**Hand-operated three-pole switch-disconnector, 100 A**

**Who needs it and why**
- Builders of distribution cabinets need to switch and isolate a three-phase feeder by hand.
- Maintenance staff must see from the front whether each pole is open.

**Electrical duty**
- 690 V, 50 Hz, 100 A continuous, AC-22B to IEC 60947-3.
- Withstands 5 kA short-time current and 8 kV impulse.
- At least 8 mm of air at every open contact gap.
- Indoor cabinet, natural air cooling, IP00.
- Arc gas must not blow straight at the operator.

**Operation**
- One side lever, up for on and down for off. It can be fitted at the left or right end.
- The lever always follows the contacts.
- No more than 80 N at the grip in normal use.
- Withstands 150 N at the grip against either end of travel.
- With the supply dead, arc-quenching parts come out by hand, without tools.

**Must fit**
- Upright mounting plate: four M6 bolts, 160.5 mm across by 50 mm high.
- Lever shaft 55 mm in front of the plate.
- Pole centres 37.5 mm apart.
- M6 cable lugs or bars, pads 15 mm wide, tightened to 6 N m. Upper and lower bolt centres are 102 mm apart.
- Protective conductor on an M6 stud.

**Limits**
- Width 195 mm, with the lever fitted.
- Height 250 mm, with the lever at either end of its travel.
- Depth from the plate 230 mm over the lever's full sweep.
- Mass 1.2 kg.

**Volume**
- 50,000 a year. Processes and suppliers are open.

The designer's answer:

**What the brief asks of the mechanism**

The worst hand load is 150 N at the grip's centre, 133.6 mm from the shaft: 150 × 0.1336 = 20 N m. It must reach the mounting plate without turning the contacts past their stops. A pole whose contacts stick could see the same torque.

Electrically, the hard points are breaking 690 V by hand and keeping earthed metal away from terminals only 37.5 mm apart.

**1. Break each pole twice with a turning blade**

A single hinged blade needs a joint that carries 100 A while it turns, and puts the whole arc in one chute. I choose a blade pair that turns about its middle and bridges two fixed terminals. It turns 90°. When open, its upper edge is 8 mm above the shaft axis and the terminal starts at 17 mm, so each gap is 9 mm, with two in series.

**2. Stack the poles along the shaft**

A one-piece base would need bearing bores through the walls between its contact rooms, across the direction in which those rooms open. Splitting the housing at each pole's middle lets every room and bore open along the shaft. Two end housings and two inner housings make a stack 136 mm long, 80 mm high and 35 mm deep.

Two M4 studs on a diagonal pull it together. Each terminal stands 0.15 mm proud of its seat, so the studs clamp copper before the housings touch.

The studs are earthed and pass close to the terminals. Each runs in an unbroken glass-epoxy sleeve 111 mm long, and 7 mm spigots carry its bore across the seams.

**3. Size the current path**

- Terminal: copper, 15 × 2.5 mm. At the notch beside the stud 12.3 mm remains: 100 / (12.3 × 2.5) = 3.3 A/mm².
- Blades: two of 16 × 2 mm copper. At the rivet hole: 100 / (2 × 11.8 × 2) = 2.1 A/mm².
- Contact ridges 0.5 mm high keep the blades' cut edges off the terminal.
- Leaf springs under the rivet's heads press the blades together, at an estimated 24 N a contact. The rivet closes this force in metal, so creep in the plastic cannot relax it.
- Fault currents run in parallel through the two blades and pull them together.

**4. Key the lever to the blades and let springs finish the stroke**

A stored-energy mechanism would make speed independent of the hand. It needs lost motion between lever and blades, so the lever could move while the contacts stay. The brief wants a lever that follows the contacts, so it drives the rotor directly.

An over-centre cam at each end lifts two sliders against coil springs. The crest passes 28° from on and the contacts part at 40°, so the springs are already driving when the arc starts. At about 12.9 N/mm, each spring gives 6.0 × 12.9 = 77 N at on and about 123 N at the crest.

**5. Stop the lever in the housing**

Two lugs on each end piece meet shoulders in the end housing. Each lug takes 20 / (2 × 0.0151) = 660 N over 3.8 × 4.8 mm, about 36 MPa. Both end pieces have lugs and the same cross, so the lever fits either end and its stop load bypasses the carriers.

With four equal lobes on the cross, the lever could go on 90° out and point to off while the contacts are closed; someone might then touch live copper. The two lobes nearest the grip are therefore 9 mm wide and the others 6.5 mm. A wide lobe can't enter a narrow slot of 6.6 mm, so the lever fits one way only. An end piece also meshes half a turn out, but would then aim the lever at the mounting plate, so each goes in with a wide lobe to the front.

The lever's hub is bored 27 mm for the cap on its outer side, which leaves a 3 mm ring there. A 4 mm steel core therefore takes the torque. Where its 17 mm shank leaves the hub, bending is 150 × 121 / (4 × 17² / 6) = 94 MPa.

**6. Put the arc in plug-in chutes**

The upper blade ends swing forward and the lower ends backward, so each pole has a front chute above the shaft and a rear chute below it. Each holds five notched steel plates between fibre cheeks. A cover closes the face toward the operator or the mounting plate, and gas leaves at the open top and bottom. A spring clip holds the chute, which pulls out by hand.

Below each front chute, a 12 mm wide window shows the lower break. Left open, it would let gas blow straight at the operator. A clear polycarbonate pane closes it from 10.8 mm below the shaft axis down; the open blades reach 8 mm below the axis and pass over the pane. The chute's cover hangs down to 11 mm below the axis, in front of the opening that the blades swing through. The rear chutes have the same cover.

**7. Mount on two earthed brackets**

Each bracket is 2 mm S355 with open 7 mm slots. An M6 bolt earths the left one, and the tie studs bond the right one. An outer terminal's face is 28 mm from the nearer bracket and 35 mm from the next pole's terminal, before lugs are fitted.

**How the pieces are made at 50,000 a year**

- Housings: BMC, compression moulded along the shaft, drafted away from the web, with the thick bars cored.
- Carriers and both end pieces: flame-retardant PA6-GF30, injection moulded with side cores and hollow ends. One carrier has its left dogs turned by 90° to mesh with the left end piece.
- Sliders: acetal, injection moulded.
- Lever: PA6-GF30 moulded over its core, with holes left by the pins that hold the core.
- Cap: soft LDPE, so that its bead strips off the mould core.
- Terminals, blades, brackets, lever core and splitter plates: stamped. Brackets, core and plates are zinc plated; terminals are tinned.
- Contact springs and clips: hard 301 strip, blanked along the grain, with bend radii of at least four thicknesses.
- Cheeks and covers: vulcanised fibre, die-cut.
- Window panes: clear polycarbonate sheet, die-cut.
- Detent springs: coiled with closed ends. Sleeves: sawn from stock tube.
- Bought: tubular rivets, spring pins, studs, nuts, washers and the earth bolt.

**Order of assembly**

1. Build each chute on one cheek, add the second and stake the plate tabs.
2. Rivet each blade pair with its two leaf springs. Slide it into a carrier, pin it, and enter two terminals bevel first.
3. Stack from the right housing: pole, inner housing, pole, inner housing, pole with the end carrier. After each pole, slide its window pane in behind the front wall. Add the sleeves and the left housing.
4. At each end add the cam piece with a wide lobe to the front, then springs, sliders and bracket. Grease contacts and cams before they are covered.
5. Fit the studs, washers and nuts; level the feet and tighten.
6. Add the earth bolt, chutes, lever and cap.

**Check against the brief**

| Target | Verdict |
|---|---|
| 100 A continuous, AC-22B, 5 kA, 8 kV | To be tested |
| Open gap 8 mm | Met: 9 mm nominal; backlash and play take less than 1 mm |
| Open state seen from the front | Met at the lower break, from straight ahead or up to about 20° above; the front chute hides the upper one |
| Gas kept off the operator | A cover stands before each front chute and the opening for its blades, and a pane closes each window; gas can still turn out under the covers; gas and soot to be tested |
| Lever at either end, following the contacts | Met: a 9 mm lobe can't enter a 6.6 mm slot, so the lever fits one way only at either end |
| Hand force 80 N | Estimated 43 N to open, 48 N to close; to be tested |
| 150 N at the stops | Core and even one bracket alone hold by calculation: 94 and 248 MPa against 355 MPa for S355. The lugs' 36 MPa is bearing only: bending and shear at their cored roots and in the BMC shoulders must still be worked out; to be tested |
| Chutes out by hand | Missed for the three rear chutes: they need about 20 mm to clear the housing and have 16 mm to the mounting plate. Front three: pull force to be tested |
| Mounting, shaft, poles, lugs, earth | Met: 160.5 × 50, 55, 37.5 and 102 mm, M6 |
| 6 N m at the lugs | 6 / 0.0165 = 360 N on the terminal's ear, about 60 MPa on the flat of its edge; to be tested |
| Width 195 mm | Met: 176 mm |
| Height 250 mm | Met: about 220 mm over both positions |
| Depth 230 mm | Met: about 204 mm at mid-sweep |
| Mass 1.2 kg | Met: 1.04 kg |

**Weak spots, and what must change**

- The switch must be unbolted from its plate before the rear chutes come out. The 55 mm shaft height leaves no room for them behind it. They must be at least 6 mm shallower, as about 20 − 16 = 4 mm is lacking; their splitter plates shrink too, so breaking and finger room need testing. A smaller plate stack and its clip have still to be worked out: two of the five plates reach about 32 and 34 mm from the shaft axis, past where the cover of a 33 mm chute would stand. The model that follows doesn't have these shallower chutes, and they hold up its release.
- At 150 N the mounting feet see about 26 N m. Shared by both brackets, that is 260 N a bolt, and in a 1.5 mm foot about 220 MPa. If the near bracket took it all, 1.5 mm would see 440 MPa and yield. Both brackets are therefore 2 mm thick, which brings that case to 2 × 220 × (1.5 / 2)² = 248 MPa. The overload test must cover it.
- Opening speed still depends partly on the hand, and closing speed depends on it wholly until the contacts have touched. The rotor can rest at an estimated 25 to 32° from on, where the contacts are still fully pressed. Making and breaking must be tested at the slowest hand speed, and breaking also from that rest; if breaking fails, the cams and detent springs must change. If making fails, they can't cure it, since springs that drive the contacts shut would also hold them back as they part; it would take a stored-energy drive, and the brief would have to allow its lost motion.
- The leaf springs work at an estimated 960 MPa, about the yield of full-hard 301 (965 MPa). They need a harder temper or a less stressed leaf before release, and contact force after many operations needs testing.
- A stuck pole could put 20 N m through the carriers' dogs, about 60 MPa in bearing. This also needs testing.

design.py (build123d, millimetres) builds the pieces and their assembly, and ends with product, the parts list, where each made piece names the folder of its shop programs. Its other words: bodies: what moves as one, the first standing still; joins: how the copies of a body hold; joints: a tree, each at 0 in the pose drawn; holds_by: the pair that keeps a setting, or hand, or load; flexible: thin and springy; stops: copies that meet at the end of a range; followers: pushed along until they touch; springs: their two ends; order: each copy with the way it comes from, and how far; show: about six seconds of the product at work; stands: false if it is held, hung or bolted down; mounted: what a wall, door or bench holds; set: formed after fitting; yearly: how many are made in a year; spec: the ratings, loads, sizes and flows of such a product; tools: tool points with their payload.

FILE: design.py
"""Three-pole double-break switch-disconnector, 100 A, 690 V, switched on, its mounting face toward -y."""
from math import cos, radians, sin, tan

from build123d import *


PITCH, SPAN, TRAVEL = 37.5, 117, 90  # between poles, over the terminals, from on to off
POLES, SIDES = (-PITCH, 0, PITCH), (1, -1)
AXIS_Z = SPAN / 2
DRAFT, FIT, PLAY = 0.6, 0.1, 0.2  # degrees; a side, at rest and running

# Housing
HOUSING_L, HOUSING_D, HOUSING_H, HOUSING_R = 136, 35, 80, 2.5
WALL, SADDLE_R, BORE_DRAFT = 3, 17, 1
WINDOW_W, WINDOW_H, WINDOW_R, MOUTH_W = 12, 55, 0.8, 26.8
PANE_W, PANE_T, PANE_TOP, PANE_H = 26.4, 1, -10.8, 16.6  # the open blades pass over it
PANE_Y, PANE_RIB = HOUSING_D / 2 - WALL - FIT - PANE_T / 2, 2  # it stands behind the front wall
BAR_FRONT, BAR_R = 16.5, 4  # the rounded bar over each chute's mouth
BAR_H = (HOUSING_H - WINDOW_H) / 2
BAR_Z = (HOUSING_H - BAR_H) / 2
BAR_POCKET, BAR_POCKET_Y, BAR_POCKET_DEPTH = (9, 5.5, 1.5), -2, 16
SPIGOT_D, SOCKET_D, SPIGOT_L = 8.8, 9.1, 7  # they carry each stud's bore across the seam
RECESS_R, RECESS_W, END_POCKET, END_POCKET_AT = 17.6, 31.2, (5, 10, 1.5), (24.5, 46)  # for the cams

# Brackets and ties
BRACKET_X, BRACKET_T, BRACKET_H, BRACKET_FRONT, BRACKET_R = 66.75, 2, 75, 15.6, 2.5
WIDTH, SHAFT_HEIGHT = 174.5, 55
SLOT_W, SLOT_CENTRES = 7, (160.5, 50)  # for M6 bolts in the mounting plate
EARTH_Y, EARTH_HOLE, EARTH_BOLT_L = 41, 6.6, 16  # stud M6
STUD_Y, STUD_Z, STUD_L, STUD_HOLE = 10, BAR_Z, 155, 4.3
STUDS = [(STUD_Y, STUD_Z), (-STUD_Y, -STUD_Z)]
SLEEVE_D, SLEEVE_WALL, SLEEVE_HOLE, SLEEVE_L = 5.2, 0.5, 5.4, 111  # 1.5 shorter than its bore
FACE_X = BRACKET_X + BRACKET_T
# A bent strip is a list of flats and of bends (angle, inside radius).
BRACKET_FORM = [BRACKET_FRONT + SHAFT_HEIGHT - BRACKET_T - BRACKET_R, (90, BRACKET_R), WIDTH / 2 - FACE_X - BRACKET_R]

# Terminal
TERMINAL_W, TERMINAL_T, TERMINAL_IN, TERMINAL_R = 15, 2.5, 17, 1.25
LUG_HOLE, LUG_EDGE = 6.4, 7.5  # lug M6
NOSE, NOSE_HEEL = [(11, 20.5), (12, 26)], 1  # the blades' tips leave it last, and it leads the arc to the plates
BEVEL, BEVEL_ANGLE = 0.6, 15  # on the nose
KEY_R, EAR_L, EAR_W = 5.2, 5, 5  # a notch round the stud's boss and an ear opposite take the lug's torque and pull
NIP = 0.15  # the terminals stand proud of their seats, so that the studs clamp them

# Blade and contact spring
BLADE_L, BLADE_W, BLADE_T, BLADE_R = 51, 16, 2, 4
BEAD_AT, BEAD_ANGLE, BEAD_R, BEAD_FLANK = 14, 15, 2.5, 2.1
BEAD_HALF = (2 * BEAD_R + BLADE_T) * sin(radians(BEAD_ANGLE)) + BEAD_FLANK * cos(radians(BEAD_ANGLE))
BLADE_FORM = [BEAD_AT - BEAD_HALF, (BEAD_ANGLE, BEAD_R), BEAD_FLANK, (-2 * BEAD_ANGLE, BEAD_R), BEAD_FLANK,
              (BEAD_ANGLE, BEAD_R), BLADE_L / 2 - BEAD_AT - BEAD_HALF]
RIDGE_AT, RIDGE_L, RIDGE_W, RIDGE_H = 22, 11.5, 3, 0.5  # the contact ridges keep the blade's cut edges off the terminal
BLADE_X = TERMINAL_T / 2 + RIDGE_H
RIVET_D, RIVET_WALL, RIVET_GRIP, RIVET_HEAD, RIVET_ROLL, RIVET_HOLE = 4, 0.5, 12.6, 6, 5.6, 4.2  # DIN 7340, as set
PIN_D, PIN_L, PIN_END = 2.5, 24, -10  # the spring pin on which the riveted pair floats
PIN_WALL, PIN_CHAMFER, PIN_SLOT = 0.25, 0.45, 0.3  # ISO 13337, as fitted; free it measures 2.8 across
LEAF_W, LEAF_T, LEAF_ANGLE, LEAF_R, LEAF_TOE, LEAF_FREE = 15.5, 0.3, 20, 1.5, 0.8, 9
LEAF_RISE = RIVET_GRIP / 2 - BLADE_X - BLADE_T - LEAF_T
LEAF_LEG = (LEAF_RISE - (2 * LEAF_R + LEAF_T) * (1 - cos(radians(LEAF_ANGLE)))) / sin(radians(LEAF_ANGLE))
LEAF_FORM = [RIVET_ROLL / 2, (LEAF_ANGLE, LEAF_R), LEAF_LEG, (-2 * LEAF_ANGLE, LEAF_R), LEAF_TOE]

# Rotor
ROTOR_R = 14
JOURNAL_R, ROTOR_WALL, DOG_L = 13, 3.5, 5
BARREL_L, END_FLOAT = 26.7, 0.2  # each carrier centres itself on its terminals, between two ledges
BAY_L, PIN_BOSS = 14.5, (7.5, 2.5)  # the carrier's slot, and the boss round the pin's blind hole
WEB_T, WEB_H, WEB_TIP, WEB_LEAD = 3, 20, 1, 3  # open blades rest on the web's edges
CARRIER_L = PITCH - DOG_L - 2 * PLAY
CROSS_D, CROSS_FLATS, LOBE_W, GRIP_LOBE_W, CROSS_X, TIP_X = 22, 16, 6.5, 9, 71, 86.5
GROOVE_X, GROOVE_W, GROOVE_DEPTH = 83.25, 2, 0.8
CROSS_HOLLOW, CAM_HOLLOW = (10.5, 10.5, 1.5), 14
CAM_X = 1.5 * PITCH + DOG_L / 2
CAM_T = BRACKET_X - PLAY - CAM_X

# An over-centre cam and stops at each end, since the lever fits either. The crest passes at 28 degrees from on; the contacts part at 40.
STOP_R, STOP_ANGLE, HOLLOW_D, HOLLOW_R = 17, 30, 2.5, 12.6  # two opposite lugs; lugs and lobes are cored
CAM_R, CAM_ROOT_R, CREST_AT, CREST_R = 17, 11.1, 28, 2  # two opposite lobes
ON_FLANK, OFF_FLANK = (-14, 13), (93, 15)  # the lever's angle where a flank meets the root, and its radius
SLIDER_W, SLIDER_T, SLIDER_L, SLIDER_SEAT, TIP_R, TIP_SLOPE = 14, 7.2, 13.5, 5, 2.5, 32
SLIDER_Z, SLIDER_RANGE = 13.3, (-2.1, 3.6)  # its tip when on, and its travel from there
SPRING_D, SPRING_WIRE, SPRING_COILS, SPRING_FREE, SPRING_END = 10, 1.5, 6.5, 25.2, 37.5
SPRING_Z = SLIDER_Z + SLIDER_SEAT
SPRING_L = SPRING_END - SPRING_Z

# Arc chute
CHUTE_W, CHUTE_LOW, CHUTE_HIGH, CHUTE_OUT, CHEEK_T = 25, 2, 35, 39, 1.5
CHUTE_IN, CHUTE_MID = CHUTE_W - 2 * CHEEK_T, (CHUTE_LOW + CHUTE_HIGH) / 2
FINGER_TIP, FINGER_TOP, THROAT_R = -3, 24.5, 3.5
HEEL_Y, HEEL_Z = 4, WINDOW_H / 2 - PLAY  # the finger's root bears under the bar, so that the chute can't tip
COVER_T, COVER_Y, COVER_LOW, COVER_TAB, COVER_TAB_PITCH = 1, 36.5, -11, 5, 18.5  # it hangs past the pane's top edge
PLATE_T, PLATE_OUT, PLATE_L, PLATE_R = 1, 39, 18, 0.5
PLATE_ANGLES = (54, 48, 42, 36, 30)
PLATE_NOTCH = [(8, PLATE_L), (3, 6.5), (1, 6.5), (1, 9), (-5, 9), (-8, PLATE_L)]
HORN_R = 1.4
TABS, TAB_W, TAB_PROUD, STAKE_W, STAKE_H = (3, 15.5), 2.4, 0.8, 3.2, 0.6
CLIP_T, CLIP_R, CLIP_BACK, CLIP_GAP, CLIP_FREE = 0.6, 2.4, 6, 12.5, 2
CLIP_FORM = [17.8, (112, CLIP_R), 10.6, (-85, CLIP_R), 2]

# Lever
LEVER_X, LEVER_R, LEVER_DRAFT, EDGE_R = 78.5, 150, 1, 0.8
HUB_D, HUB_T, HUB_BORE = 33, 15, 27
SHANK_W, SHANK_T = 22, 14
COLLAR_AT, COLLAR_W, COLLAR_T, COLLAR_BOW = 73, 3, 15.5, 2
GRIP_R, GRIP_T, GRIP_WALL, HOLLOW_AT = 15, 18.5, 3, 85
SEAM, SEAM_SLOPE = 0.7, 20  # the bead round the lever's middle
GRIP_AT = LEVER_R - GRIP_R - 2 * SEAM
CORE_T, CORE_W, CORE_END, CORE_L, CORE_D, CORE_SKIN, CORE_R = 4, 17, 22, 118, 30.5, 1.5, 3
CORE_HOLES, CORE_HOLE = [(24, 0), (110, 0)], 4
CAP_T, CAP_SPIGOT = 1.2, 25
CAP_GAP, CAP_BARB, CAP_LAND, CAP_RAMPS = 1.2, 0.5, 0.3, (15, 35)  # room for a fingernail; the bead's slopes on and off

# Fasteners, by thread
HEXAGON = {4: 7, 6: 10}
NUT_H, BOLT_HEAD_H = {4: 3.2, 6: 5.2}, 4
WASHER = {4: (4.3, 9, 0.8), 6: (6.4, 12, 1.6)}
LOCK_WASHER = {4: (4.1, 7.6, 0.9), 6: (6.1, 11.8, 1.6)}

FROM_X, FROM_Y, FROM_Z = (Align.MIN, Align.CENTER), (Align.CENTER, Align.MIN), (Align.CENTER, Align.CENTER, Align.MIN)


def centre_line(form, t):
    """The middle of a bent strip, whose first flat lies on the x axis."""
    with BuildLine() as path:
        last = Line((0, t / 2), (form[0], t / 2))
        for (angle, radius), flat in zip(form[1::2], form[2::2]):
            bend = JernArc(last @ 1, last % 1, radius + t / 2, angle)
            last = Line(bend @ 1, bend @ 1 + (bend % 1) * flat)
    return path.wire()


def bent_strip(form, t, width):
    """It starts on z = 0 and runs along y."""
    path = Plane.YZ * centre_line(form, t)
    with BuildPart() as strip:
        with BuildSketch(Plane.XZ):
            Rectangle(width, t, align=FROM_Y)
        sweep(path=path)
    return strip.part


def polar(radius, angle):
    return radius * cos(radians(angle)), radius * sin(radians(angle))


def plate_place(angle):
    """A splitter plate's middle plane, its horns toward the shaft."""
    return Rot(X=angle) * Pos(Y=PLATE_OUT) * Rot(Z=180)


CLIP_PLACE = plate_place(PLATE_ANGLES[0]) * Pos(Z=PLATE_T / 2)


def saddle():
    """The bearing ring and its ramp, on which a chute sits."""
    with BuildSketch() as ring:
        Circle(SADDLE_R)
        Rectangle(SADDLE_R, SADDLE_R, rotation=-45, align=Align.MIN)
    return ring.sketch


def terminal_outline():
    with BuildSketch() as outline:
        half = TERMINAL_W / 2
        Polygon((-half, TERMINAL_IN), (NOSE_HEEL, TERMINAL_IN), *NOSE, (half, NOSE[1][1]), (half, SPAN / 2), (-half, SPAN / 2), align=None)
        with Locations((-half, BAR_Z)):
            Rectangle(2 * EAR_L, EAR_W)
        with Locations(STUDS[0]):
            Circle(KEY_R, mode=Mode.SUBTRACT)
        fillet(outline.vertices(), TERMINAL_R)
    return outline.sketch


def cross(play=0):
    """The four lobes that the lever drives. The two nearest the grip are wider, so that it fits one way only."""
    with BuildSketch() as lobes:
        Rectangle(CROSS_FLATS + 2 * play, CROSS_FLATS + 2 * play)
        for angle in (45, -45):
            Rectangle(2 * CROSS_D, LOBE_W + 2 * play, rotation=angle)
            Rectangle(CROSS_D, GRIP_LOBE_W + 2 * play, rotation=angle, align=FROM_X)
        Circle(CROSS_D / 2 + play, mode=Mode.INTERSECT)
    return lobes.sketch


def dogs():
    """Two opposite quarters of a ring, which mesh with the next rotor piece's."""
    with BuildSketch() as quarters:
        with PolarLocations(0, 2), Locations((FIT / 2, FIT / 2)):
            Rectangle(ROTOR_R, ROTOR_R, align=Align.MIN)
        Circle(JOURNAL_R - FIT, mode=Mode.INTERSECT)
        Circle(JOURNAL_R - ROTOR_WALL + FIT, mode=Mode.SUBTRACT)
    return quarters.sketch


def sectors(angle, radius, hub):
    """Two opposite sectors on a round hub: the stop lugs, or the room that they sweep."""
    with BuildSketch() as pair:
        with PolarLocations(0, 2):
            Polygon((0, 0), *[(side * radius * tan(radians(angle / 2)), radius) for side in SIDES], align=None)
        Circle(hub)
        Circle(radius, mode=Mode.INTERSECT)
    return pair.sketch


def cam():
    """Seen from the right, with the lever along x. A short flank draws the blades home, a long one throws them open."""
    crest = polar(CAM_R, TRAVEL / 2 + CREST_AT)
    on, off = (polar(CAM_ROOT_R, TRAVEL / 2 + angle) for angle, _ in (ON_FLANK, OFF_FLANK))
    with BuildSketch() as lobe:
        with BuildLine():
            RadiusArc(off, crest, OFF_FLANK[1])
            RadiusArc(crest, on, ON_FLANK[1])
            Line(on, off)
        make_face()
        fillet(lobe.vertices().sort_by_distance(crest)[0], CREST_R)
    with BuildSketch() as outline:
        Circle(CAM_ROOT_R)
        with PolarLocations(0, 2):
            add(lobe.sketch)
    return outline.sketch


def stop_room():
    """What the stop lugs sweep in an end housing."""
    return extrude(Pos(Z=CAM_X - PITCH) * sectors(TRAVEL + STOP_ANGLE, STOP_R + 2 * PLAY, CROSS_D / 2), -DOG_L - PLAY, taper=DRAFT)


def soft_pad(outline, height):
    """A drafted block with its top edge rounded."""
    with BuildPart() as pad:
        extrude(outline, height, taper=LEVER_DRAFT)
        fillet(pad.edges().group_by(Axis.Z)[-1], EDGE_R)
    return pad.part


def half_chamber(seated):
    """Half a pole's room, from the pole's middle (z = 0) to the web. One half seats the terminals, the other clamps them."""
    seam = Plane.XY.offset(NIP - TERMINAL_T / 2 if seated else TERMINAL_T / 2)
    mouth_floor = Plane.XY.offset(MOUTH_W / 2)
    start = seam.origin.Z
    length = PITCH / 2 - start
    hump = (CLIP_PLACE * (Plane.YZ * centre_line(CLIP_FORM, CLIP_T))).edges().filter_by(GeomType.CIRCLE).sort_by(Axis.Z)[-1].arc_center
    seat, terminal = saddle(), terminal_outline()
    with BuildPart() as half:
        with BuildSketch(Plane.XY.offset(PITCH / 2)):
            RectangleRounded(HOUSING_D, HOUSING_H, HOUSING_R)
        extrude(amount=-length, taper=DRAFT)
        flare = length * tan(radians(BORE_DRAFT))
        with BuildSketch(seam):  # the journal's bore, narrowest in the web
            Circle(JOURNAL_R + PLAY + flare)
        extrude(amount=length, taper=BORE_DRAFT, mode=Mode.SUBTRACT)
        with BuildSketch(seam):  # the barrel's room, down to its ledge
            Circle(ROTOR_R + PLAY + flare)
        extrude(amount=BARREL_L / 2 + END_FLOAT - start, taper=BORE_DRAFT, mode=Mode.SUBTRACT)
        with BuildSketch(mode=Mode.PRIVATE) as mouth:  # contact room, chute's mouth and the groove for its clip
            with Locations((WALL - HOUSING_D / 2, 0)):
                Rectangle(HOUSING_D, WINDOW_H / 2, align=Align.MIN)
            with Locations((BAR_FRONT - BAR_R, 0)):
                Rectangle(2 * BAR_R, HOUSING_H, align=Align.MIN)
            with Locations((BAR_FRONT - BAR_H, WINDOW_H / 2)):
                RectangleRounded(BAR_H, BAR_H + PLAY, BAR_R, align=Align.MIN, mode=Mode.SUBTRACT)
            with Locations((hump.Y, hump.Z)):
                Circle(CLIP_R + CLIP_T)
            add(seat, mode=Mode.SUBTRACT)
        with BuildSketch(mouth_floor):
            with PolarLocations(0, 2):
                add(mouth.sketch)
        extrude(amount=-PITCH / 2, taper=-DRAFT, mode=Mode.SUBTRACT)
        with BuildSketch(mouth_floor):  # a rib keeps the pane's foot at the front wall; the bearing ring keeps its top there
            with Locations((PANE_Y - PANE_T / 2 - FIT, -WINDOW_H / 2)):
                Rectangle(PANE_RIB, 2 * PANE_RIB, align=(Align.MAX, Align.CENTER))
        extrude(amount=(WINDOW_W - MOUTH_W) / 2 + PLAY, taper=DRAFT)
        with BuildSketch(Plane.YZ) as window:
            with Locations((0, start)):
                Trapezoid(WINDOW_H + 3 * PLAY, WINDOW_W / 2 - start, 90 - DRAFT, align=FROM_Y)
            fillet(window.vertices().group_by(Axis.Y)[-1], WINDOW_R)
        extrude(amount=HOUSING_D, both=True, mode=Mode.SUBTRACT)
        with BuildSketch(seam):
            with Locations((BAR_POCKET_Y, BAR_Z), (-BAR_POCKET_Y, -BAR_Z)):
                RectangleRounded(*BAR_POCKET)
        extrude(amount=BAR_POCKET_DEPTH - start, taper=DRAFT, mode=Mode.SUBTRACT)
        if seated:
            with BuildSketch(seam):
                with PolarLocations(0, 2):
                    add(terminal)
                offset(amount=FIT)
            extrude(amount=TERMINAL_T - NIP, mode=Mode.SUBTRACT)
        with BuildSketch(seam):
            with Locations(*STUDS):
                Circle((SPIGOT_D if seated else SOCKET_D) / 2)
        if seated:
            extrude(amount=-SPIGOT_L, taper=DRAFT)
        else:
            extrude(amount=SPIGOT_L + 2 * PLAY, taper=DRAFT, mode=Mode.SUBTRACT)
        with BuildSketch(Plane.XY.offset(PITCH / 2)):
            with Locations(*STUDS):
                Circle(SLEEVE_HOLE / 2)
        extrude(amount=-PITCH, taper=-DRAFT, mode=Mode.SUBTRACT)
    return half.part


def end_housing(seated):
    """Half a chamber inside; outside, a recess for the cam, its stops, sliders and springs, and a lip round the bracket."""
    web, face = Plane.XY.offset(PITCH / 2), Plane.XY.offset(BRACKET_X - PITCH)
    chamber, room = half_chamber(seated), stop_room()
    with BuildPart() as end:
        add(chamber)
        with BuildSketch(web):
            RectangleRounded(HOUSING_D, HOUSING_H, HOUSING_R)
        extrude(amount=HOUSING_L / 2 - 1.5 * PITCH, taper=DRAFT)
        with BuildSketch(web):  # the close stud holes place the bracket and shut the sleeves in
            Circle(JOURNAL_R + PLAY)
            with GridLocations(2 * STUD_Y, 2 * STUD_Z, 2, 2):
                Circle(STUD_HOLE / 2)
        extrude(amount=PITCH / 2, taper=-DRAFT, mode=Mode.SUBTRACT)
        with BuildSketch(face):
            with Locations((BRACKET_FRONT + PLAY, 0)):
                RectangleRounded(2 * HOUSING_D, BRACKET_H + 2 * PLAY, BRACKET_R, align=(Align.MAX, Align.CENTER))
        extrude(amount=BRACKET_T, taper=-DRAFT, mode=Mode.SUBTRACT)
        with BuildSketch(face.offset(-CAM_T - 2 * PLAY)):
            Circle(RECESS_R)
            Rectangle(RECESS_W, HOUSING_H, mode=Mode.INTERSECT)
            with GridLocations(*END_POCKET_AT, 2, 2):
                RectangleRounded(*END_POCKET)
        extrude(amount=CAM_T + 2 * PLAY, taper=-DRAFT, mode=Mode.SUBTRACT)
        with BuildSketch(face.offset(-SLIDER_T - 2 * PLAY)):  # the sliders' guide keeps them off the dogs
            Rectangle(SLIDER_W + 2 * PLAY, 2 * (SLIDER_Z + SLIDER_L + SLIDER_RANGE[1] + 2 * PLAY))
        extrude(amount=CAM_T, taper=-DRAFT, mode=Mode.SUBTRACT)
        with BuildSketch(face.offset(-SPRING_D - 2 * PLAY)):
            Rectangle(SPRING_D + 2 * PLAY, 2 * SPRING_END)
        extrude(amount=SPRING_D + 2 * PLAY, taper=-DRAFT, mode=Mode.SUBTRACT)
        add(room, mode=Mode.SUBTRACT)
    return end.part


def make_inner_housing():
    seated, clamping = half_chamber(True), mirror(half_chamber(False), Plane.XY.offset(PITCH / 2))
    with BuildPart() as housing:
        add([seated, clamping])
    return housing.part


def make_right_housing():
    return end_housing(True)


def make_left_housing():
    return mirror(end_housing(False), Plane.XY)


def make_pane():
    """It closes the window on the lower break; the housings shut it in."""
    with BuildPart() as pane:
        Box(PANE_W, PANE_T, PANE_H)
    return pane.part


def bracket_holes():
    """About the shaft. With four stud holes one bracket serves both ends."""
    with BuildSketch() as holes:
        Circle(CROSS_D / 2 + PLAY)
        with GridLocations(2 * STUD_Z, 2 * STUD_Y, 2, 2):
            Circle(STUD_HOLE / 2)
        with Locations((0, EARTH_Y)):
            Circle(EARTH_HOLE / 2)
    return holes.sketch


def make_bracket():
    angle, holes = bent_strip(BRACKET_FORM, BRACKET_T, BRACKET_H), bracket_holes()
    with BuildPart() as bracket:
        add(Pos(Y=-BRACKET_FRONT) * angle)
        fillet(bracket.edges().filter_by(Axis.Z).group_by(Axis.Y)[0], BRACKET_R)
        extrude(holes, BRACKET_T, mode=Mode.SUBTRACT)
        with BuildSketch(Plane.XZ.offset(-SHAFT_HEIGHT)):
            with Locations((0, WIDTH / 2 - BRACKET_X)), GridLocations(SLOT_CENTRES[1], 0, 2, 1):
                SlotCenterToCenter(WIDTH - SLOT_CENTRES[0], SLOT_W, rotation=90)
        extrude(amount=BRACKET_T, mode=Mode.SUBTRACT)
    return bracket.part


def terminal_blank():
    outline = terminal_outline()
    with BuildSketch() as blank:
        add(outline)
        with Locations((0, SPAN / 2 - LUG_EDGE)):
            Circle(LUG_HOLE / 2, mode=Mode.SUBTRACT)
    return blank.sketch


def make_terminal():
    blank, along = terminal_blank(), Vector(NOSE[1]) - Vector(NOSE[0])
    with BuildPart() as terminal:
        extrude(blank, TERMINAL_T / 2)
        split(bisect_by=Plane(Plane((*NOSE[0], TERMINAL_T / 2 - BEVEL), x_dir=along).location * Rot(X=BEVEL_ANGLE)), keep=Keep.BOTTOM)
        mirror(about=Plane.XY)
    return terminal.part


def make_blade():
    arm = bent_strip(BLADE_FORM, BLADE_T, BLADE_W)
    with BuildPart() as blade:
        add(arm)
        fillet(blade.edges().filter_by(Axis.Z).group_by(Axis.Y)[-1], BLADE_R)
        for z, mode in ((0, Mode.ADD), (BLADE_T, Mode.SUBTRACT)):  # the ridge and the hollow behind it
            with BuildSketch(Plane((0, RIDGE_AT, z))):
                SlotOverall(RIDGE_L + 2 * RIDGE_H, RIDGE_W + 2 * RIDGE_H)
            extrude(amount=-RIDGE_H, taper=45, mode=mode)
        mirror(about=Plane.XZ)
        Hole(RIVET_HOLE / 2)
    return blade.part


def make_contact_spring():
    """Its crown lies under the rivet's head and its feet press on the blade: no plastic carries the contact force."""
    arm = bent_strip(LEAF_FORM, LEAF_T, LEAF_W)
    with BuildPart() as leaf:
        add(arm)
        mirror(about=Plane.XZ)
        Hole(RIVET_HOLE / 2)
    return leaf.part


def make_carrier(left_dogs=90):
    """One pole's length of the rotor: a slot between closed walls, hollow ends with dogs. The riveted blades slide in over the web."""
    teeth, floor, seat = dogs(), BAY_L / 2 + WALL, RIVET_HOLE / 2 + PLAY
    with BuildPart() as web:
        with BuildSketch(Plane.YZ):
            side = [(WEB_H / 2, 0), (WEB_H / 2, WEB_TIP / 2), (WEB_H / 2 - WEB_LEAD, WEB_T / 2 - FIT)]
            Polygon(*side, (0, WEB_T / 2), *[(-y, z) for y, z in side[::-1]], align=None)
        extrude(amount=BLADE_W / 2 + 2 * PLAY, both=True)
        with BuildSketch(Plane.XZ):  # the ridges pass here
            with Locations((0, WEB_T / 2 - RIDGE_H - FIT)):
                Rectangle(RIDGE_L + 2 * (RIDGE_H + PLAY), WEB_T, align=FROM_Y)
        extrude(amount=WEB_H, both=True, taper=-DRAFT, mode=Mode.SUBTRACT)
        with BuildSketch():  # the rivet stops in this notch, in line with the pin's hole
            Circle(seat)
            Polygon((-seat, 0), (seat, 0), (RIVET_D, WEB_H), (-RIVET_D, WEB_H), align=None)
        extrude(amount=WEB_T, mode=Mode.SUBTRACT)
    with BuildPart() as carrier:
        Cylinder(ROTOR_R, BARREL_L / 2, align=FROM_Z)
        Cylinder(JOURNAL_R, CARRIER_L / 2, align=FROM_Z)
        with BuildSketch(Plane.XZ):
            Rectangle(BLADE_W + 2 * PLAY, BAY_L)
        extrude(amount=ROTOR_R + 1, both=True, taper=-DRAFT, mode=Mode.SUBTRACT)
        with BuildSketch(Plane.XY.offset(floor)):
            Circle(JOURNAL_R - ROTOR_WALL - FIT)
        extrude(amount=PITCH / 2, taper=-DRAFT, mode=Mode.SUBTRACT)
        fillet(carrier.edges(Select.LAST).group_by(Axis.Z)[0], WALL / 3)
        add(web.part)
        mirror(about=Plane.XY)
        with BuildSketch(Plane.XY.offset(-floor)):
            Circle(PIN_BOSS[0] / 2)
        extrude(amount=-PIN_BOSS[1], taper=BORE_DRAFT)
        with Locations((0, 0, PIN_END - 2 * PLAY)):
            Cylinder(PIN_D / 2, PITCH, align=FROM_Z, mode=Mode.SUBTRACT)
        for side, turn in zip(SIDES, (0, left_dogs)):
            with BuildSketch(Plane.XY.offset(side * CARRIER_L / 2)):
                add(teeth, rotation=turn)
            extrude(amount=side * DOG_L, taper=DRAFT)
    return carrier.part


def make_end_carrier():
    """The left pole's carrier: its left dogs stand in line with its right ones, to mesh with the cam end's."""
    return make_carrier(left_dogs=0)


def drive_end(teeth):
    """Dogs, cam, neck and cross; z = 0 is the cam's inner face."""
    disc, lobes = cam(), cross()
    with BuildPart() as end:
        extrude(disc, CAM_T, taper=DRAFT)
        with BuildSketch(Plane.XY.offset(WALL / 2)):
            with PolarLocations(HOLLOW_R, 2, start_angle=TRAVEL / 2 + CREST_AT):
                Circle(HOLLOW_D / 2)
        extrude(amount=CAM_T, taper=-DRAFT, mode=Mode.SUBTRACT)
        with BuildSketch(Plane.XY.offset(CROSS_X - CAM_X)):
            Circle(CROSS_D / 2)
        extrude(amount=CAM_T + CAM_X - CROSS_X, taper=-DRAFT)
        with BuildSketch(Plane.XY.offset(CROSS_X - CAM_X)):
            add(lobes)
        extrude(amount=TIP_X - CROSS_X, taper=DRAFT)
        with BuildSketch(Plane.XZ):  # the cap's groove and its lead-in
            with Locations((CROSS_D / 2, GROOVE_X - CAM_X)):
                Rectangle(2 * GROOVE_DEPTH, GROOVE_W)
            with Locations((CROSS_D / 2, TIP_X - CAM_X)):
                RegularPolygon(GROOVE_DEPTH, 4)
        revolve(mode=Mode.SUBTRACT)
        extrude(teeth, -DOG_L, taper=DRAFT)
        with BuildSketch():
            Rectangle(CAM_HOLLOW, CROSS_D)
            Circle(JOURNAL_R - ROTOR_WALL, mode=Mode.INTERSECT)
        extrude(amount=CAM_T - ROTOR_WALL, taper=DRAFT, mode=Mode.SUBTRACT)
        with BuildSketch():
            RectangleRounded(*CROSS_HOLLOW)
        extrude(amount=TIP_X - CAM_X - WALL, taper=DRAFT, mode=Mode.SUBTRACT)
    return end.part


def make_drive_end():
    """Each of its dogs carries a stop lug."""
    quarters, lugs = dogs(), sectors(STOP_ANGLE, STOP_R, CAM_HOLLOW / 2)
    with BuildSketch() as teeth:
        add(lugs)
        Circle(CAM_ROOT_R, mode=Mode.SUBTRACT)
        add(quarters, rotation=45)
    body = drive_end(teeth.sketch)
    with BuildPart() as end:
        add(body)
        with BuildSketch():
            with PolarLocations(HOLLOW_R, 2, start_angle=90):
                Circle(HOLLOW_D / 2)
        extrude(amount=-DOG_L, taper=-DRAFT, mode=Mode.SUBTRACT)
    return end.part


def make_cam_end():
    """The drive end's other hand, with the same cam and stop lugs."""
    return mirror(make_drive_end(), Plane.YZ)


def make_slider():
    """A fork round the detent spring, with a blunt point. The point's tip is at the origin."""
    point = TIP_R * (1 - 1 / cos(radians(TIP_SLOPE)))
    side = [(SLIDER_W / 2, point + SLIDER_W / 2 * tan(radians(TIP_SLOPE))), (SLIDER_W / 2, SLIDER_L)]
    with BuildPart() as slider:
        with BuildSketch() as outline:
            Polygon((0, point), *side, *[(-y, z) for y, z in side[::-1]], align=None)
            fillet(outline.vertices().sort_by(Axis.Y)[0], TIP_R)
            with Locations((0, SLIDER_SEAT)):
                Rectangle(SPRING_D + 2 * PLAY, SLIDER_L, align=FROM_Y, mode=Mode.SUBTRACT)
            fillet(outline.vertices().filter_by_position(Axis.Y, TIP_R, SLIDER_SEAT + FIT), 2 * PLAY)
        extrude(amount=SLIDER_T)
        draft(slider.faces().filter_by(Plane.XY, reverse=True), Plane.XY, DRAFT)
    return slider.part


def make_cheek():
    seat = saddle()
    with BuildPart() as cheek:
        with BuildSketch() as outline:
            Polygon((FINGER_TIP, SADDLE_R), (0, SADDLE_R), (0, CHUTE_LOW), (CHUTE_OUT, CHUTE_LOW), (CHUTE_OUT, CHUTE_HIGH),
                    (BAR_FRONT, CHUTE_HIGH), (BAR_FRONT, HEEL_Z), (HEEL_Y, HEEL_Z), (FINGER_TIP, FINGER_TOP), align=None)
            fillet(outline.vertices().sort_by_distance((BAR_FRONT, HEEL_Z))[0], THROAT_R)
            add(seat, mode=Mode.SUBTRACT)
            for angle in PLATE_ANGLES:
                clip = CLIP_T if angle == PLATE_ANGLES[0] else 0
                with Locations(*[Rot(Z=angle) * Pos(PLATE_OUT - tab, clip / 2) for tab in TABS]):
                    Rectangle(TAB_W + FIT, PLATE_T + clip + FIT, mode=Mode.SUBTRACT)
            with Locations((COVER_Y + COVER_T / 2, CHUTE_MID)), GridLocations(0, COVER_TAB_PITCH, 1, 2):
                Rectangle(COVER_T + FIT, COVER_TAB + FIT, mode=Mode.SUBTRACT)
        extrude(amount=CHEEK_T)
    return cheek.part


def make_cover():
    with BuildPart() as cover:
        with BuildSketch():
            with Locations((0, CHUTE_MID - CHUTE_HIGH)):
                Rectangle(CHUTE_IN, CHUTE_HIGH - COVER_LOW, align=FROM_Y)
            with GridLocations(0, COVER_TAB_PITCH, 1, 2):
                Rectangle(CHUTE_W + 2 * STAKE_H, COVER_TAB)
        extrude(amount=COVER_T)
    return cover.part


def make_splitter_plate(staked=True):
    """The blades swing through its notch; its four tabs are staked over the cheeks."""
    half = CHUTE_IN / 2
    with BuildPart() as plate:
        with BuildSketch() as outline:
            Polygon((-half, PLATE_L), (-half, 0), (half, 0), (half, PLATE_L), *PLATE_NOTCH, align=None)
            fillet(outline.vertices().group_by(Axis.Y)[-1].sort_by(Axis.X)[1:3], HORN_R)
            fillet([v for v in outline.vertices() if v.Y <= PLATE_L / 2 or abs(v.X) == half], PLATE_R)
            with Locations(*[(0, tab) for tab in TABS]):
                with GridLocations(CHUTE_IN, 0, 2, 1):
                    Rectangle(2 * (CHEEK_T if staked else CHEEK_T + TAB_PROUD), TAB_W)
                if staked:
                    with GridLocations(CHUTE_W + STAKE_H, 0, 2, 1):
                        Rectangle(STAKE_H, STAKE_W)
            if not staked:  # rounded tabs find the cheek's slots
                fillet([v for v in outline.vertices() if abs(v.X) > CHUTE_W / 2], PLATE_R)
        extrude(amount=PLATE_T / 2, both=True)
    return plate.part


def make_chute_clip():
    """A fork on the first plate, whose two humps snap into the groove in the mouth's roof."""
    strip = bent_strip(CLIP_FORM, CLIP_T, CHUTE_IN - 2 * FIT)
    with BuildPart() as clip:
        add(strip)
        with Locations(*[(0, tab) for tab in TABS]):
            Box(CHUTE_W, TAB_W, CLIP_T, align=FROM_Z)
        with BuildSketch():
            with Locations((0, CLIP_BACK)):
                RectangleRounded(CLIP_GAP, 2 * PLATE_L, CLIP_R, align=FROM_Y)
        extrude(amount=2 * PLATE_L, mode=Mode.SUBTRACT)
    return clip.part


def core_outline():
    with BuildSketch() as outline:
        Circle(CORE_D / 2)
        side = [(0, CORE_W / 2), (COLLAR_AT, CORE_W / 2), (CORE_L, CORE_END / 2)]
        Polygon(*[(x, -y) for x, y in side], *side[::-1], align=None)
        fillet(outline.vertices(), CORE_R)
    return outline.sketch


def make_lever_core():
    outline, lobes = core_outline(), cross(FIT / 2)
    with BuildPart() as core:
        with BuildSketch():
            add(outline)
            add(lobes, mode=Mode.SUBTRACT)
            with Locations(*CORE_HOLES):
                Circle(CORE_HOLE / 2, mode=Mode.SUBTRACT)
        extrude(amount=CORE_T / 2, both=True)
    return core.part


def make_lever():
    core, lobes = core_outline(), cross(FIT / 2)
    bow = SagittaArc(*[(COLLAR_AT + COLLAR_BOW / 2, way * (SHANK_W + 1) / 2) for way in (-1, 1)], COLLAR_BOW)
    collar = soft_pad(SlotArc(bow, COLLAR_W), COLLAR_T / 2)
    shank = soft_pad(Rectangle(COLLAR_AT + 2 * PLAY, SHANK_W, align=FROM_X), SHANK_T / 2)
    hub = soft_pad(Circle(HUB_D / 2), HUB_T / 2)
    with BuildPart() as lever:
        with BuildSketch() as plan:
            with BuildLine():
                side = Polyline((COLLAR_AT, 0), (COLLAR_AT, -SHANK_W / 2), (GRIP_AT, -GRIP_R))
                TangentArc(side @ 1, (GRIP_AT, GRIP_R), tangent=side % 1)
                mirror(side, Plane.XZ)
            make_face()
        extrude(amount=GRIP_T, taper=LEVER_DRAFT)
        split(bisect_by=Plane((COLLAR_AT, 0, SHANK_T / 2), z_dir=(SHANK_T - GRIP_T, 0, 2 * (LEVER_R - COLLAR_AT))), keep=Keep.BOTTOM)
        fillet(lever.faces().sort_by(Axis.Z)[-1].edges().sort_by(Axis.X)[1:], EDGE_R)
        for block in (collar, shank, hub):
            add(block)
        with BuildSketch():
            add(plan.sketch)
            Rectangle(COLLAR_AT, SHANK_W, align=FROM_X)
            Circle(HUB_D / 2)
            offset(amount=SEAM)
        extrude(amount=SEAM / 2 + FIT, taper=SEAM_SLOPE)
        with BuildSketch(Plane.XY.offset(GRIP_WALL / 2)):  # the grip's hollow
            wide, narrow = GRIP_R - GRIP_WALL, SHANK_W / 2 - GRIP_WALL + 0.5
            with BuildLine():
                end = ThreePointArc((GRIP_AT, -wide), (GRIP_AT + wide, 0), (GRIP_AT, wide))
                neck = ThreePointArc((HOLLOW_AT, narrow), (HOLLOW_AT - narrow, 0), (HOLLOW_AT, -narrow))
                Line(end @ 1, neck @ 0)
                Line(neck @ 1, end @ 0)
            make_face()
        extrude(amount=GRIP_T, taper=-LEVER_DRAFT, mode=Mode.SUBTRACT)
        with BuildSketch():  # the pad over the core
            add(plan.sketch)
            offset(amount=-GRIP_WALL / 2)
            Rectangle(CORE_L + GRIP_WALL, HUB_D, align=FROM_X, mode=Mode.INTERSECT)
        extrude(amount=CORE_T / 2 + CORE_SKIN, taper=LEVER_DRAFT)
        with BuildSketch(Plane.XY.offset(CORE_T / 2)):  # left by the pins that hold the core
            with Locations(*CORE_HOLES):
                Circle(CORE_HOLE / 2 + PLAY)
        extrude(amount=SHANK_T, taper=-LEVER_DRAFT, mode=Mode.SUBTRACT)
        extrude(core, CORE_T / 2, mode=Mode.SUBTRACT)
        mirror(about=Plane.XY)
        with BuildSketch(Plane.XY.offset(CORE_T / 2)):
            Circle(HUB_BORE / 2)
        extrude(amount=HUB_T, taper=-DRAFT, mode=Mode.SUBTRACT)
        with BuildSketch(Plane.XY.offset(-CORE_T / 2)):
            add(lobes)
        extrude(amount=-HUB_T, taper=-DRAFT, mode=Mode.SUBTRACT)
    return lever.part


def make_cap():
    """A soft plug that keeps the lever on: its bead snaps into the drive end's groove, its rim faces the lever's core. z = 0 is the hub's face."""
    bore, spigot, rim = (CROSS_D + FIT) / 2, CAP_SPIGOT / 2, (CORE_T - HUB_T) / 2 + PLAY
    bead = GROOVE_X - LEVER_X - HUB_T / 2 + PLAY
    on, off = (CAP_BARB / tan(radians(slope)) for slope in CAP_RAMPS)
    with BuildPart() as cap:
        with BuildSketch(Plane.XZ) as section:
            Polygon((0, CAP_GAP + CAP_T), (0, CAP_GAP), (bore - FIT / 2, CAP_GAP), (bore, bead + CAP_LAND + off), (bore - CAP_BARB, bead + CAP_LAND),
                    (bore - CAP_BARB, bead), (bore, bead - on), (bore + FIT, rim), (spigot - FIT, rim), (spigot, CAP_GAP),
                    (HUB_D / 2, CAP_GAP), (HUB_D / 2, CAP_GAP + CAP_T), align=None)
            fillet(section.vertices().sort_by_distance((HUB_D / 2, HUB_T))[0], EDGE_R)
        revolve()
    return cap.part


def make_tube(bore, outside, length):
    with BuildPart() as tube:
        Cylinder(outside / 2, length, align=FROM_Z)
        Hole(bore / 2)
    return tube.part


def make_sleeve():
    return make_tube(SLEEVE_D - 2 * SLEEVE_WALL, SLEEVE_D, SLEEVE_L)


def make_detent_spring():
    return make_tube(SPRING_D - 2 * SPRING_WIRE, SPRING_D, SPRING_L)


def make_rivet():
    """Rolled over against a fixed stop, which sets the contact springs' height."""
    with BuildPart() as rivet:
        Cylinder(RIVET_D / 2, RIVET_GRIP)
        for side, head in zip(SIDES, (RIVET_HEAD, RIVET_ROLL)):
            with Locations((0, 0, side * (RIVET_GRIP + RIVET_WALL) / 2)):
                Cylinder(head / 2, RIVET_WALL)
        Hole(RIVET_D / 2 - RIVET_WALL)
        fillet(rivet.edges().filter_by(GeomType.CIRCLE).group_by(SortBy.RADIUS)[0], 1.3 * RIVET_WALL)
    return rivet.part


def make_spring_pin():
    with BuildPart() as pin:
        with Locations((0, 0, -PIN_L / 2)):
            Cylinder(PIN_D / 2, PIN_L)
            chamfer(pin.edges().filter_by(GeomType.CIRCLE), PIN_CHAMFER, PIN_WALL / 2)
            Cylinder(PIN_D / 2 - PIN_WALL, PIN_L, mode=Mode.SUBTRACT)
        with Locations((0, -PIN_D / 2, -PIN_L / 2)):
            Box(PIN_SLOT, PIN_D, PIN_L, mode=Mode.SUBTRACT)
    return pin.part


def make_lock_washer(bore, outside, t):
    with BuildPart() as washer:
        Cylinder(outside / 2, t, align=FROM_Z)
        Hole(bore / 2)
        with Locations(Location((outside / 2, 0, t / 2), (30, 0, 0))):
            Box(outside, 2 * PLAY, 4 * t, mode=Mode.SUBTRACT)
    return washer.part


def hexagon(d, height):
    with BuildPart() as head:
        Cylinder(0.58 * HEXAGON[d], height, align=FROM_Z)
        chamfer(head.edges().filter_by(GeomType.CIRCLE), 0.07 * HEXAGON[d])
        with BuildSketch():
            RegularPolygon(HEXAGON[d] / 2, 6, major_radius=False)
        extrude(amount=height, mode=Mode.INTERSECT)
    return head.part


def make_nut(d):
    body = hexagon(d, NUT_H[d])
    with BuildPart() as nut:
        add(body)
        Hole(d / 2)
    return nut.part


def make_earth_bolt():
    head = hexagon(6, BOLT_HEAD_H)
    with BuildPart() as bolt:
        add(head)
        Cylinder(3, EARTH_BOLT_L, rotation=(180, 0, 0), align=FROM_Z)
        chamfer(bolt.edges().sort_by(Axis.Z)[0], 0.6)
    return bolt.part


def make_stud():
    with BuildPart() as stud:
        Cylinder(2, STUD_L, rotation=(180, 0, 0), align=FROM_Z)
        chamfer(stud.edges().filter_by(GeomType.CIRCLE), 0.45)
    return stud.part


def along_shaft(x, y=0, z=0, way=1):
    """A piece whose z runs along the shaft; y and z count from the shaft."""
    return Pos(x, y, AXIS_Z + z) * Plane.YZ.location * Rot(Y=90 - 90 * way)


ON = Rot(Z=TRAVEL / 2)
DETENT_X = BRACKET_X - PLAY - SPRING_D / 2
DETENTS = [(end, side) for end in SIDES for side in SIDES]  # right and left, above and below the shaft

if __name__ == "__main__":
    inner, bracket, terminal, sleeve = make_inner_housing(), make_bracket(), make_terminal(), make_sleeve()
    carrier, blade, leaf, rivet = make_carrier(), make_blade(), make_contact_spring(), make_rivet()
    slider, spring, pin, pane = make_slider(), make_detent_spring(), make_spring_pin(), make_pane()
    cheek, cover, plate, clip = make_cheek(), make_cover(), make_splitter_plate(), make_chute_clip()
    stud, nut, washer, lock = make_stud(), make_nut(4), make_tube(*WASHER[4]), make_lock_washer(*LOCK_WASHER[4])
    breaks = [Pos(x, 0, AXIS_Z) * Rot(X=turn) for x in POLES for turn in (0, 180)]
    ties = [along_shaft(side * FACE_X, y, z, side) * Rot(Z=45 * side) for y, z in STUDS for side in SIDES]
    fan = [plate_place(angle) * Rot(Y=180 * k) for k, angle in enumerate(PLATE_ANGLES)]  # notches to left and right in turn
    earth = along_shaft(-FACE_X, -EARTH_Y, way=-1)
    assembly = Compound(children=[
        along_shaft(PITCH) * make_right_housing(),  # Right housing-1
        along_shaft(-PITCH) * make_left_housing(),  # Left housing-1
        *[along_shaft(x) * inner for x in POLES[:2]],  # Inner housing
        *[along_shaft(side * BRACKET_X, way=side) * Rot(Z=90 * side) * bracket for side in SIDES],  # Bracket
        *[at * Plane.YZ.location * terminal for at in breaks],  # Terminal
        *[Pos(x, PANE_Y, AXIS_Z + PANE_TOP - PANE_H / 2) * pane for x in POLES],  # Window pane
        along_shaft(POLES[0]) * make_end_carrier(),  # End carrier-1
        *[along_shaft(x) * carrier for x in POLES[1:]],  # Carrier
        *[along_shaft(x + side * BLADE_X, way=side) * blade for x in POLES for side in SIDES],  # Contact blade
        *[along_shaft(x + side * RIVET_GRIP / 2, way=-side) * leaf for x in POLES for side in SIDES],  # Contact spring
        *[along_shaft(x) * rivet for x in POLES],  # Tubular rivet
        *[along_shaft(x + PIN_END + PIN_L) * pin for x in POLES],  # Spring pin
        along_shaft(CAM_X) * ON * make_drive_end(),  # Drive end-1
        along_shaft(-CAM_X) * ON * Rot(Y=180) * make_cam_end(),  # Cam end-1
        *[along_shaft(end * (BRACKET_X - PLAY), 0, side * SLIDER_Z, -end) * Rot(Z=90 - 90 * side) * slider for end, side in DETENTS],  # Detent slider
        *[Pos(end * DETENT_X, 0, AXIS_Z + side * SPRING_Z) * Rot(X=90 - 90 * side) * spring for end, side in DETENTS],  # Detent spring
        *[at * Pos(X=x) * Plane.YZ.location * cheek for at in breaks for x in (-CHUTE_W / 2, CHUTE_IN / 2)],  # Chute cheek
        *[at * Pos(0, COVER_Y, CHUTE_MID) * Rot(X=-90) * cover for at in breaks],  # Chute cover
        *[at * place * plate for at in breaks for place in fan],  # Splitter plate
        *[at * CLIP_PLACE * clip for at in breaks],  # Chute clip
        along_shaft(LEVER_X) * ON * make_lever(),  # Lever-1
        along_shaft(LEVER_X) * ON * make_lever_core(),  # Lever core-1
        along_shaft(LEVER_X + HUB_T / 2) * make_cap(),  # Cap-1
        *[along_shaft(-SLEEVE_L / 2, y, z) * sleeve for y, z in STUDS],  # Stud sleeve
        *[along_shaft(STUD_L / 2, y, z) * stud for y, z in STUDS],  # Tie stud
        *[at * washer for at in ties],  # Washer
        *[at * Pos(Z=WASHER[4][2]) * lock for at in ties],  # Lock washer
        *[at * Pos(Z=WASHER[4][2] + LOCK_WASHER[4][2]) * nut for at in ties],  # Nut
        earth * make_tube(*WASHER[6]),  # Earth washer-1
        earth * Pos(Z=WASHER[6][2]) * make_lock_washer(*LOCK_WASHER[6]),  # Earth lock washer-1
        earth * Pos(Z=WASHER[6][2] + LOCK_WASHER[6][2]) * make_earth_bolt(),  # Earth bolt-1
        along_shaft(-BRACKET_X, -EARTH_Y) * Rot(Z=90) * make_nut(6),  # Earth nut-1
    ])


def copies(name, count, first=1):
    return [f"{name}-{first + k}" for k in range(count)]


def put(names, way, travel):
    return {"put": names, "from": way, "travel": travel}


def made(folder, material, finish, **more):
    return {"folder": folder, "material": material, "finish": finish, **more}


def chute_steps(k):
    return [{"put": [f"Chute cheek-{2 * k - 1}"]},
            put(copies("Splitter plate", 5, 5 * k - 4) + [f"Chute cover-{k}"], RIGHT, 30),
            put([f"Chute clip-{k}"], RIGHT, 30),
            put([f"Chute cheek-{2 * k}"], RIGHT, 10)]


def pair_steps(k):
    pack = [f"Contact spring-{2 * k - 1}", *copies("Contact blade", 2, 2 * k - 1), f"Contact spring-{2 * k}"]
    return [{"put": [f"Tubular rivet-{k}"]}, *[put([name], LEFT, 20) for name in pack]]


def pole_steps(k):
    return [{"put": [CARRIERS[k - 1]]},
            put([f"@pair {k}"], UP, BLADE_L),
            put([f"Spring pin-{k}"], RIGHT, PITCH),
            put([f"Terminal-{2 * k - 1}"], BACK, 25),  # bevel first
            put([f"Terminal-{2 * k}"], FRONT, 25)]


RIGHT, LEFT, UP, FRONT, BACK = [1, 0, 0], [-1, 0, 0], [0, 0, 1], [0, 1, 0], [0, -1, 0]
BEIGE, WHITE, BLACK = "#efcd9c plastic", "#e9e6dc plastic", "#1c1c1e plastic"
ENDS, SLIDERS, CHUTES = list(enumerate(SIDES, 1)), list(enumerate(DETENTS, 1)), range(1, 7)
CAMS = {1: "Drive end-1", -1: "Cam end-1"}
CARRIERS = ["End carrier-1", *copies("Carrier", 2)]
STACK = ["Left housing-1", "Inner housing-1", "Inner housing-2", "Right housing-1"]

product = {
    "name": "Three-pole switch-disconnector, 100 A, with side lever",
    "yearly": 50000,
    "pieces": {
        "Right housing": made("right_housing", "BMC", BEIGE),
        "Left housing": made("left_housing", "BMC", BEIGE),
        "Inner housing": made("inner_housing", "BMC", BEIGE),
        "Bracket": made("bracket", "structural steel S355", "zinc steel"),
        "Terminal": made("terminal", "copper ETP", "tin"),
        "Window pane": made("pane", "polycarbonate", "#dfe9ec plastic"),
        "Carrier": made("carrier", "PA6-GF30 V0", WHITE),
        "End carrier": made("end_carrier", "PA6-GF30 V0", WHITE),
        "Contact blade": made("blade", "copper ETP", "copper"),
        "Contact spring": made("contact_spring", "stainless spring steel 301", "stainless steel", flexible=True),
        "Drive end": made("drive_end", "PA6-GF30 V0", WHITE),
        "Cam end": made("cam_end", "PA6-GF30 V0", WHITE),
        "Detent slider": made("slider", "acetal (POM)", WHITE),
        "Detent spring": made("detent_spring", "spring steel", "blackened steel"),
        "Chute cheek": made("cheek", "vulcanised fibre", "#77777b plastic"),
        "Chute cover": made("cover", "vulcanised fibre", BLACK),
        "Splitter plate": made("splitter_plate", "steel DC01", "zinc steel", set=True),
        "Chute clip": made("chute_clip", "stainless spring steel 301", "stainless steel", flexible=True),
        "Lever": made("lever", "PA6-GF30", BLACK),
        "Lever core": made("lever_core", "structural steel S355", "zinc steel"),
        "Cap": made("cap", "LDPE", BLACK),
        "Stud sleeve": made("sleeve", "filament-wound GRP", "#b9a65a plastic"),
        "Tubular rivet": {"bought": "tubular rivet 4 x 0.5 x 15, DIN 7340, steel, grips 12.6", "material": "zinc steel", "finish": "zinc steel", "grams": 0.73, "set": True},
        "Spring pin": {"bought": f"slotted spring pin ISO 13337 {PIN_D} x {PIN_L}, light duty", "material": "spring steel", "finish": "oiled spring steel", "grams": 0.3, "flexible": True},
        "Tie stud": {"bought": f"ROD M4x{STUD_L}"},
        "Washer": {"bought": "ISO7089 M4"},
        "Lock washer": {"bought": "spring lock washer M4, DIN 127 B, 4.1 x 7.6 x 0.9", "material": "zinc steel", "finish": "zinc steel", "grams": 0.2},
        "Nut": {"bought": "ISO4032 M4"},
        "Earth washer": {"bought": "ISO7089 M6"},
        "Earth lock washer": {"bought": "spring lock washer M6, DIN 127 B, 6.1 x 11.8 x 1.6", "material": "zinc steel", "finish": "zinc steel", "grams": 0.9},
        "Earth bolt": {"bought": f"ISO4017 M6x{EARTH_BOLT_L}"},
        "Earth nut": {"bought": "ISO4032 M6"},
    },
    "bodies": {
        "frame": STACK,
        "rotor": [*CARRIERS, "Drive end-1", "Cam end-1", *copies("Contact blade", 6), *copies("Contact spring", 6),
                  *copies("Tubular rivet", 3), *copies("Spring pin", 3), "Lever-1", "Lever core-1", "Cap-1"],
        **{f"slider {k}": [f"Detent slider-{k}"] for k, _ in SLIDERS},
    },
    "joins": [
        ["Lever-1", "Lever core-1", "overmould"],
        ["Cap-1", "Drive end-1", "snap"],
        *[[f"Tubular rivet-{k}", f"Contact spring-{2 * k}", "stake"] for k in (1, 2, 3)],
        *[[f"Spring pin-{k}", CARRIERS[k - 1], "press"] for k in (1, 2, 3)],
        *[[plate, cheek, "stake"] for k in CHUTES for plate in copies("Splitter plate", 5, 5 * k - 4) for cheek in copies("Chute cheek", 2, 2 * k - 1)],
        *[[f"Chute clip-{k}", STACK[(k - 1) // 2 + side], "snap"] for k in CHUTES for side in (0, 1)],
    ],
    "joints": [
        # The hand turns the cams over their crests, and the springs finish the stroke. Contacts and cams are greased
        {"name": "switch", "type": "hinge", "on": "frame", "moves": "rotor", "at": [0, 0, AXIS_Z], "axis": LEFT, "range": [0, TRAVEL],
         "holds_by": ["Detent slider-1", "Drive end-1"]},
        *[{"name": f"detent {k}", "type": "slide", "on": "frame", "moves": f"slider {k}", "at": [end * DETENT_X, 0, AXIS_Z + side * SPRING_Z],
           "axis": [0, 0, side], "range": SLIDER_RANGE} for k, (end, side) in SLIDERS],
    ],
    "stops": [{"joint": "switch", "at": end, "between": pair} for pair in (["Drive end-1", "Right housing-1"], ["Cam end-1", "Left housing-1"]) for end in (0, TRAVEL)],
    "followers": [{"joint": f"detent {k}", "between": [f"Detent slider-{k}", CAMS[end]], "toward": -1} for k, (end, _) in SLIDERS],
    "springs": [{"copy": f"Detent spring-{k}", "from": [f"slider {k}", [end * DETENT_X, 0, AXIS_Z + side * SPRING_Z]],
                 "to": ["frame", [end * DETENT_X, 0, AXIS_Z + side * SPRING_END]]} for k, (end, side) in SLIDERS],
    "order": [
        *[{"group": f"chute {k}", "steps": chute_steps(k)} for k in CHUTES],
        *[{"group": f"pair {k}", "steps": pair_steps(k)} for k in (1, 2, 3)],
        *[{"group": f"pole {k}", "steps": pole_steps(k)} for k in (1, 2, 3)],
        {"group": "handle", "steps": [{"put": ["Lever core-1"]}, put(["Lever-1"], RIGHT, 20)]},  # moulded over the core
        {"put": [STACK[3]]},
        *[put([name], LEFT, 45) for name in ("@pole 3", "Window pane-3", STACK[2], "@pole 2", "Window pane-2", STACK[1], "@pole 1", "Window pane-1")],
        put(copies("Stud sleeve", 2), LEFT, HOUSING_L),
        put([STACK[0]], LEFT, 45),
        *[put(names, [end, 0, 0], 35) for k, end in ENDS
          for names in ([CAMS[end]], copies("Detent spring", 2, 2 * k - 1), copies("Detent slider", 2, 2 * k - 1), [f"Bracket-{k}"])],
        put(copies("Tie stud", 2), LEFT, WIDTH),
        *[put([f"{name}-{k}", f"{name}-{k + 2}"], [side, 0, 0], 25) for k, side in ENDS for name in ("Washer", "Lock washer", "Nut")],
        *[put([name], LEFT, 35) for name in ("Earth washer-1", "Earth lock washer-1", "Earth bolt-1")],
        put(["Earth nut-1"], RIGHT, 15),
        *[put([f"@chute {k}"], FRONT if k % 2 else BACK, 60) for k in CHUTES],
        put(["@handle"], RIGHT, 25),
        put(["Cap-1"], RIGHT, 15),
    ],
    "show": [{"move": {"switch": TRAVEL}, "seconds": 1.5}, {"move": {"switch": 0}, "seconds": 1.5}] * 2,
    "stands": False,
    "mounted": copies("Bracket", 2),
    "spec": {
        "volts": 690, "amps": 100, "hz": 50, "ka": 5, "cooling": "AN", "ip": 0, "grams": 1040,
        "bil_kv": 8, "watts_lost": 9,
        "work": [{"drive": "switch", "by": "hand", "out": "switch", "travel": TRAVEL}],
        "loads": [{"on": "Lever-1", "newtons": 150, "way": [0, -1, 1], "at": (along_shaft(LEVER_X) * ON * Pos(X=GRIP_AT)).position}],  # against the stop
        "swap": {"pull": FRONT, "grip": "Chute cheek-1", "release": "spring clip", "live": False, "tools": False},
        "mates": [*[[name, "lug M6"] for name in copies("Terminal", 6)], ["Earth bolt-1", "stud M6"],
                  *[[name, "mounting slots for M6, 160.5 x 50"] for name in copies("Bracket", 2)]],
    },
}
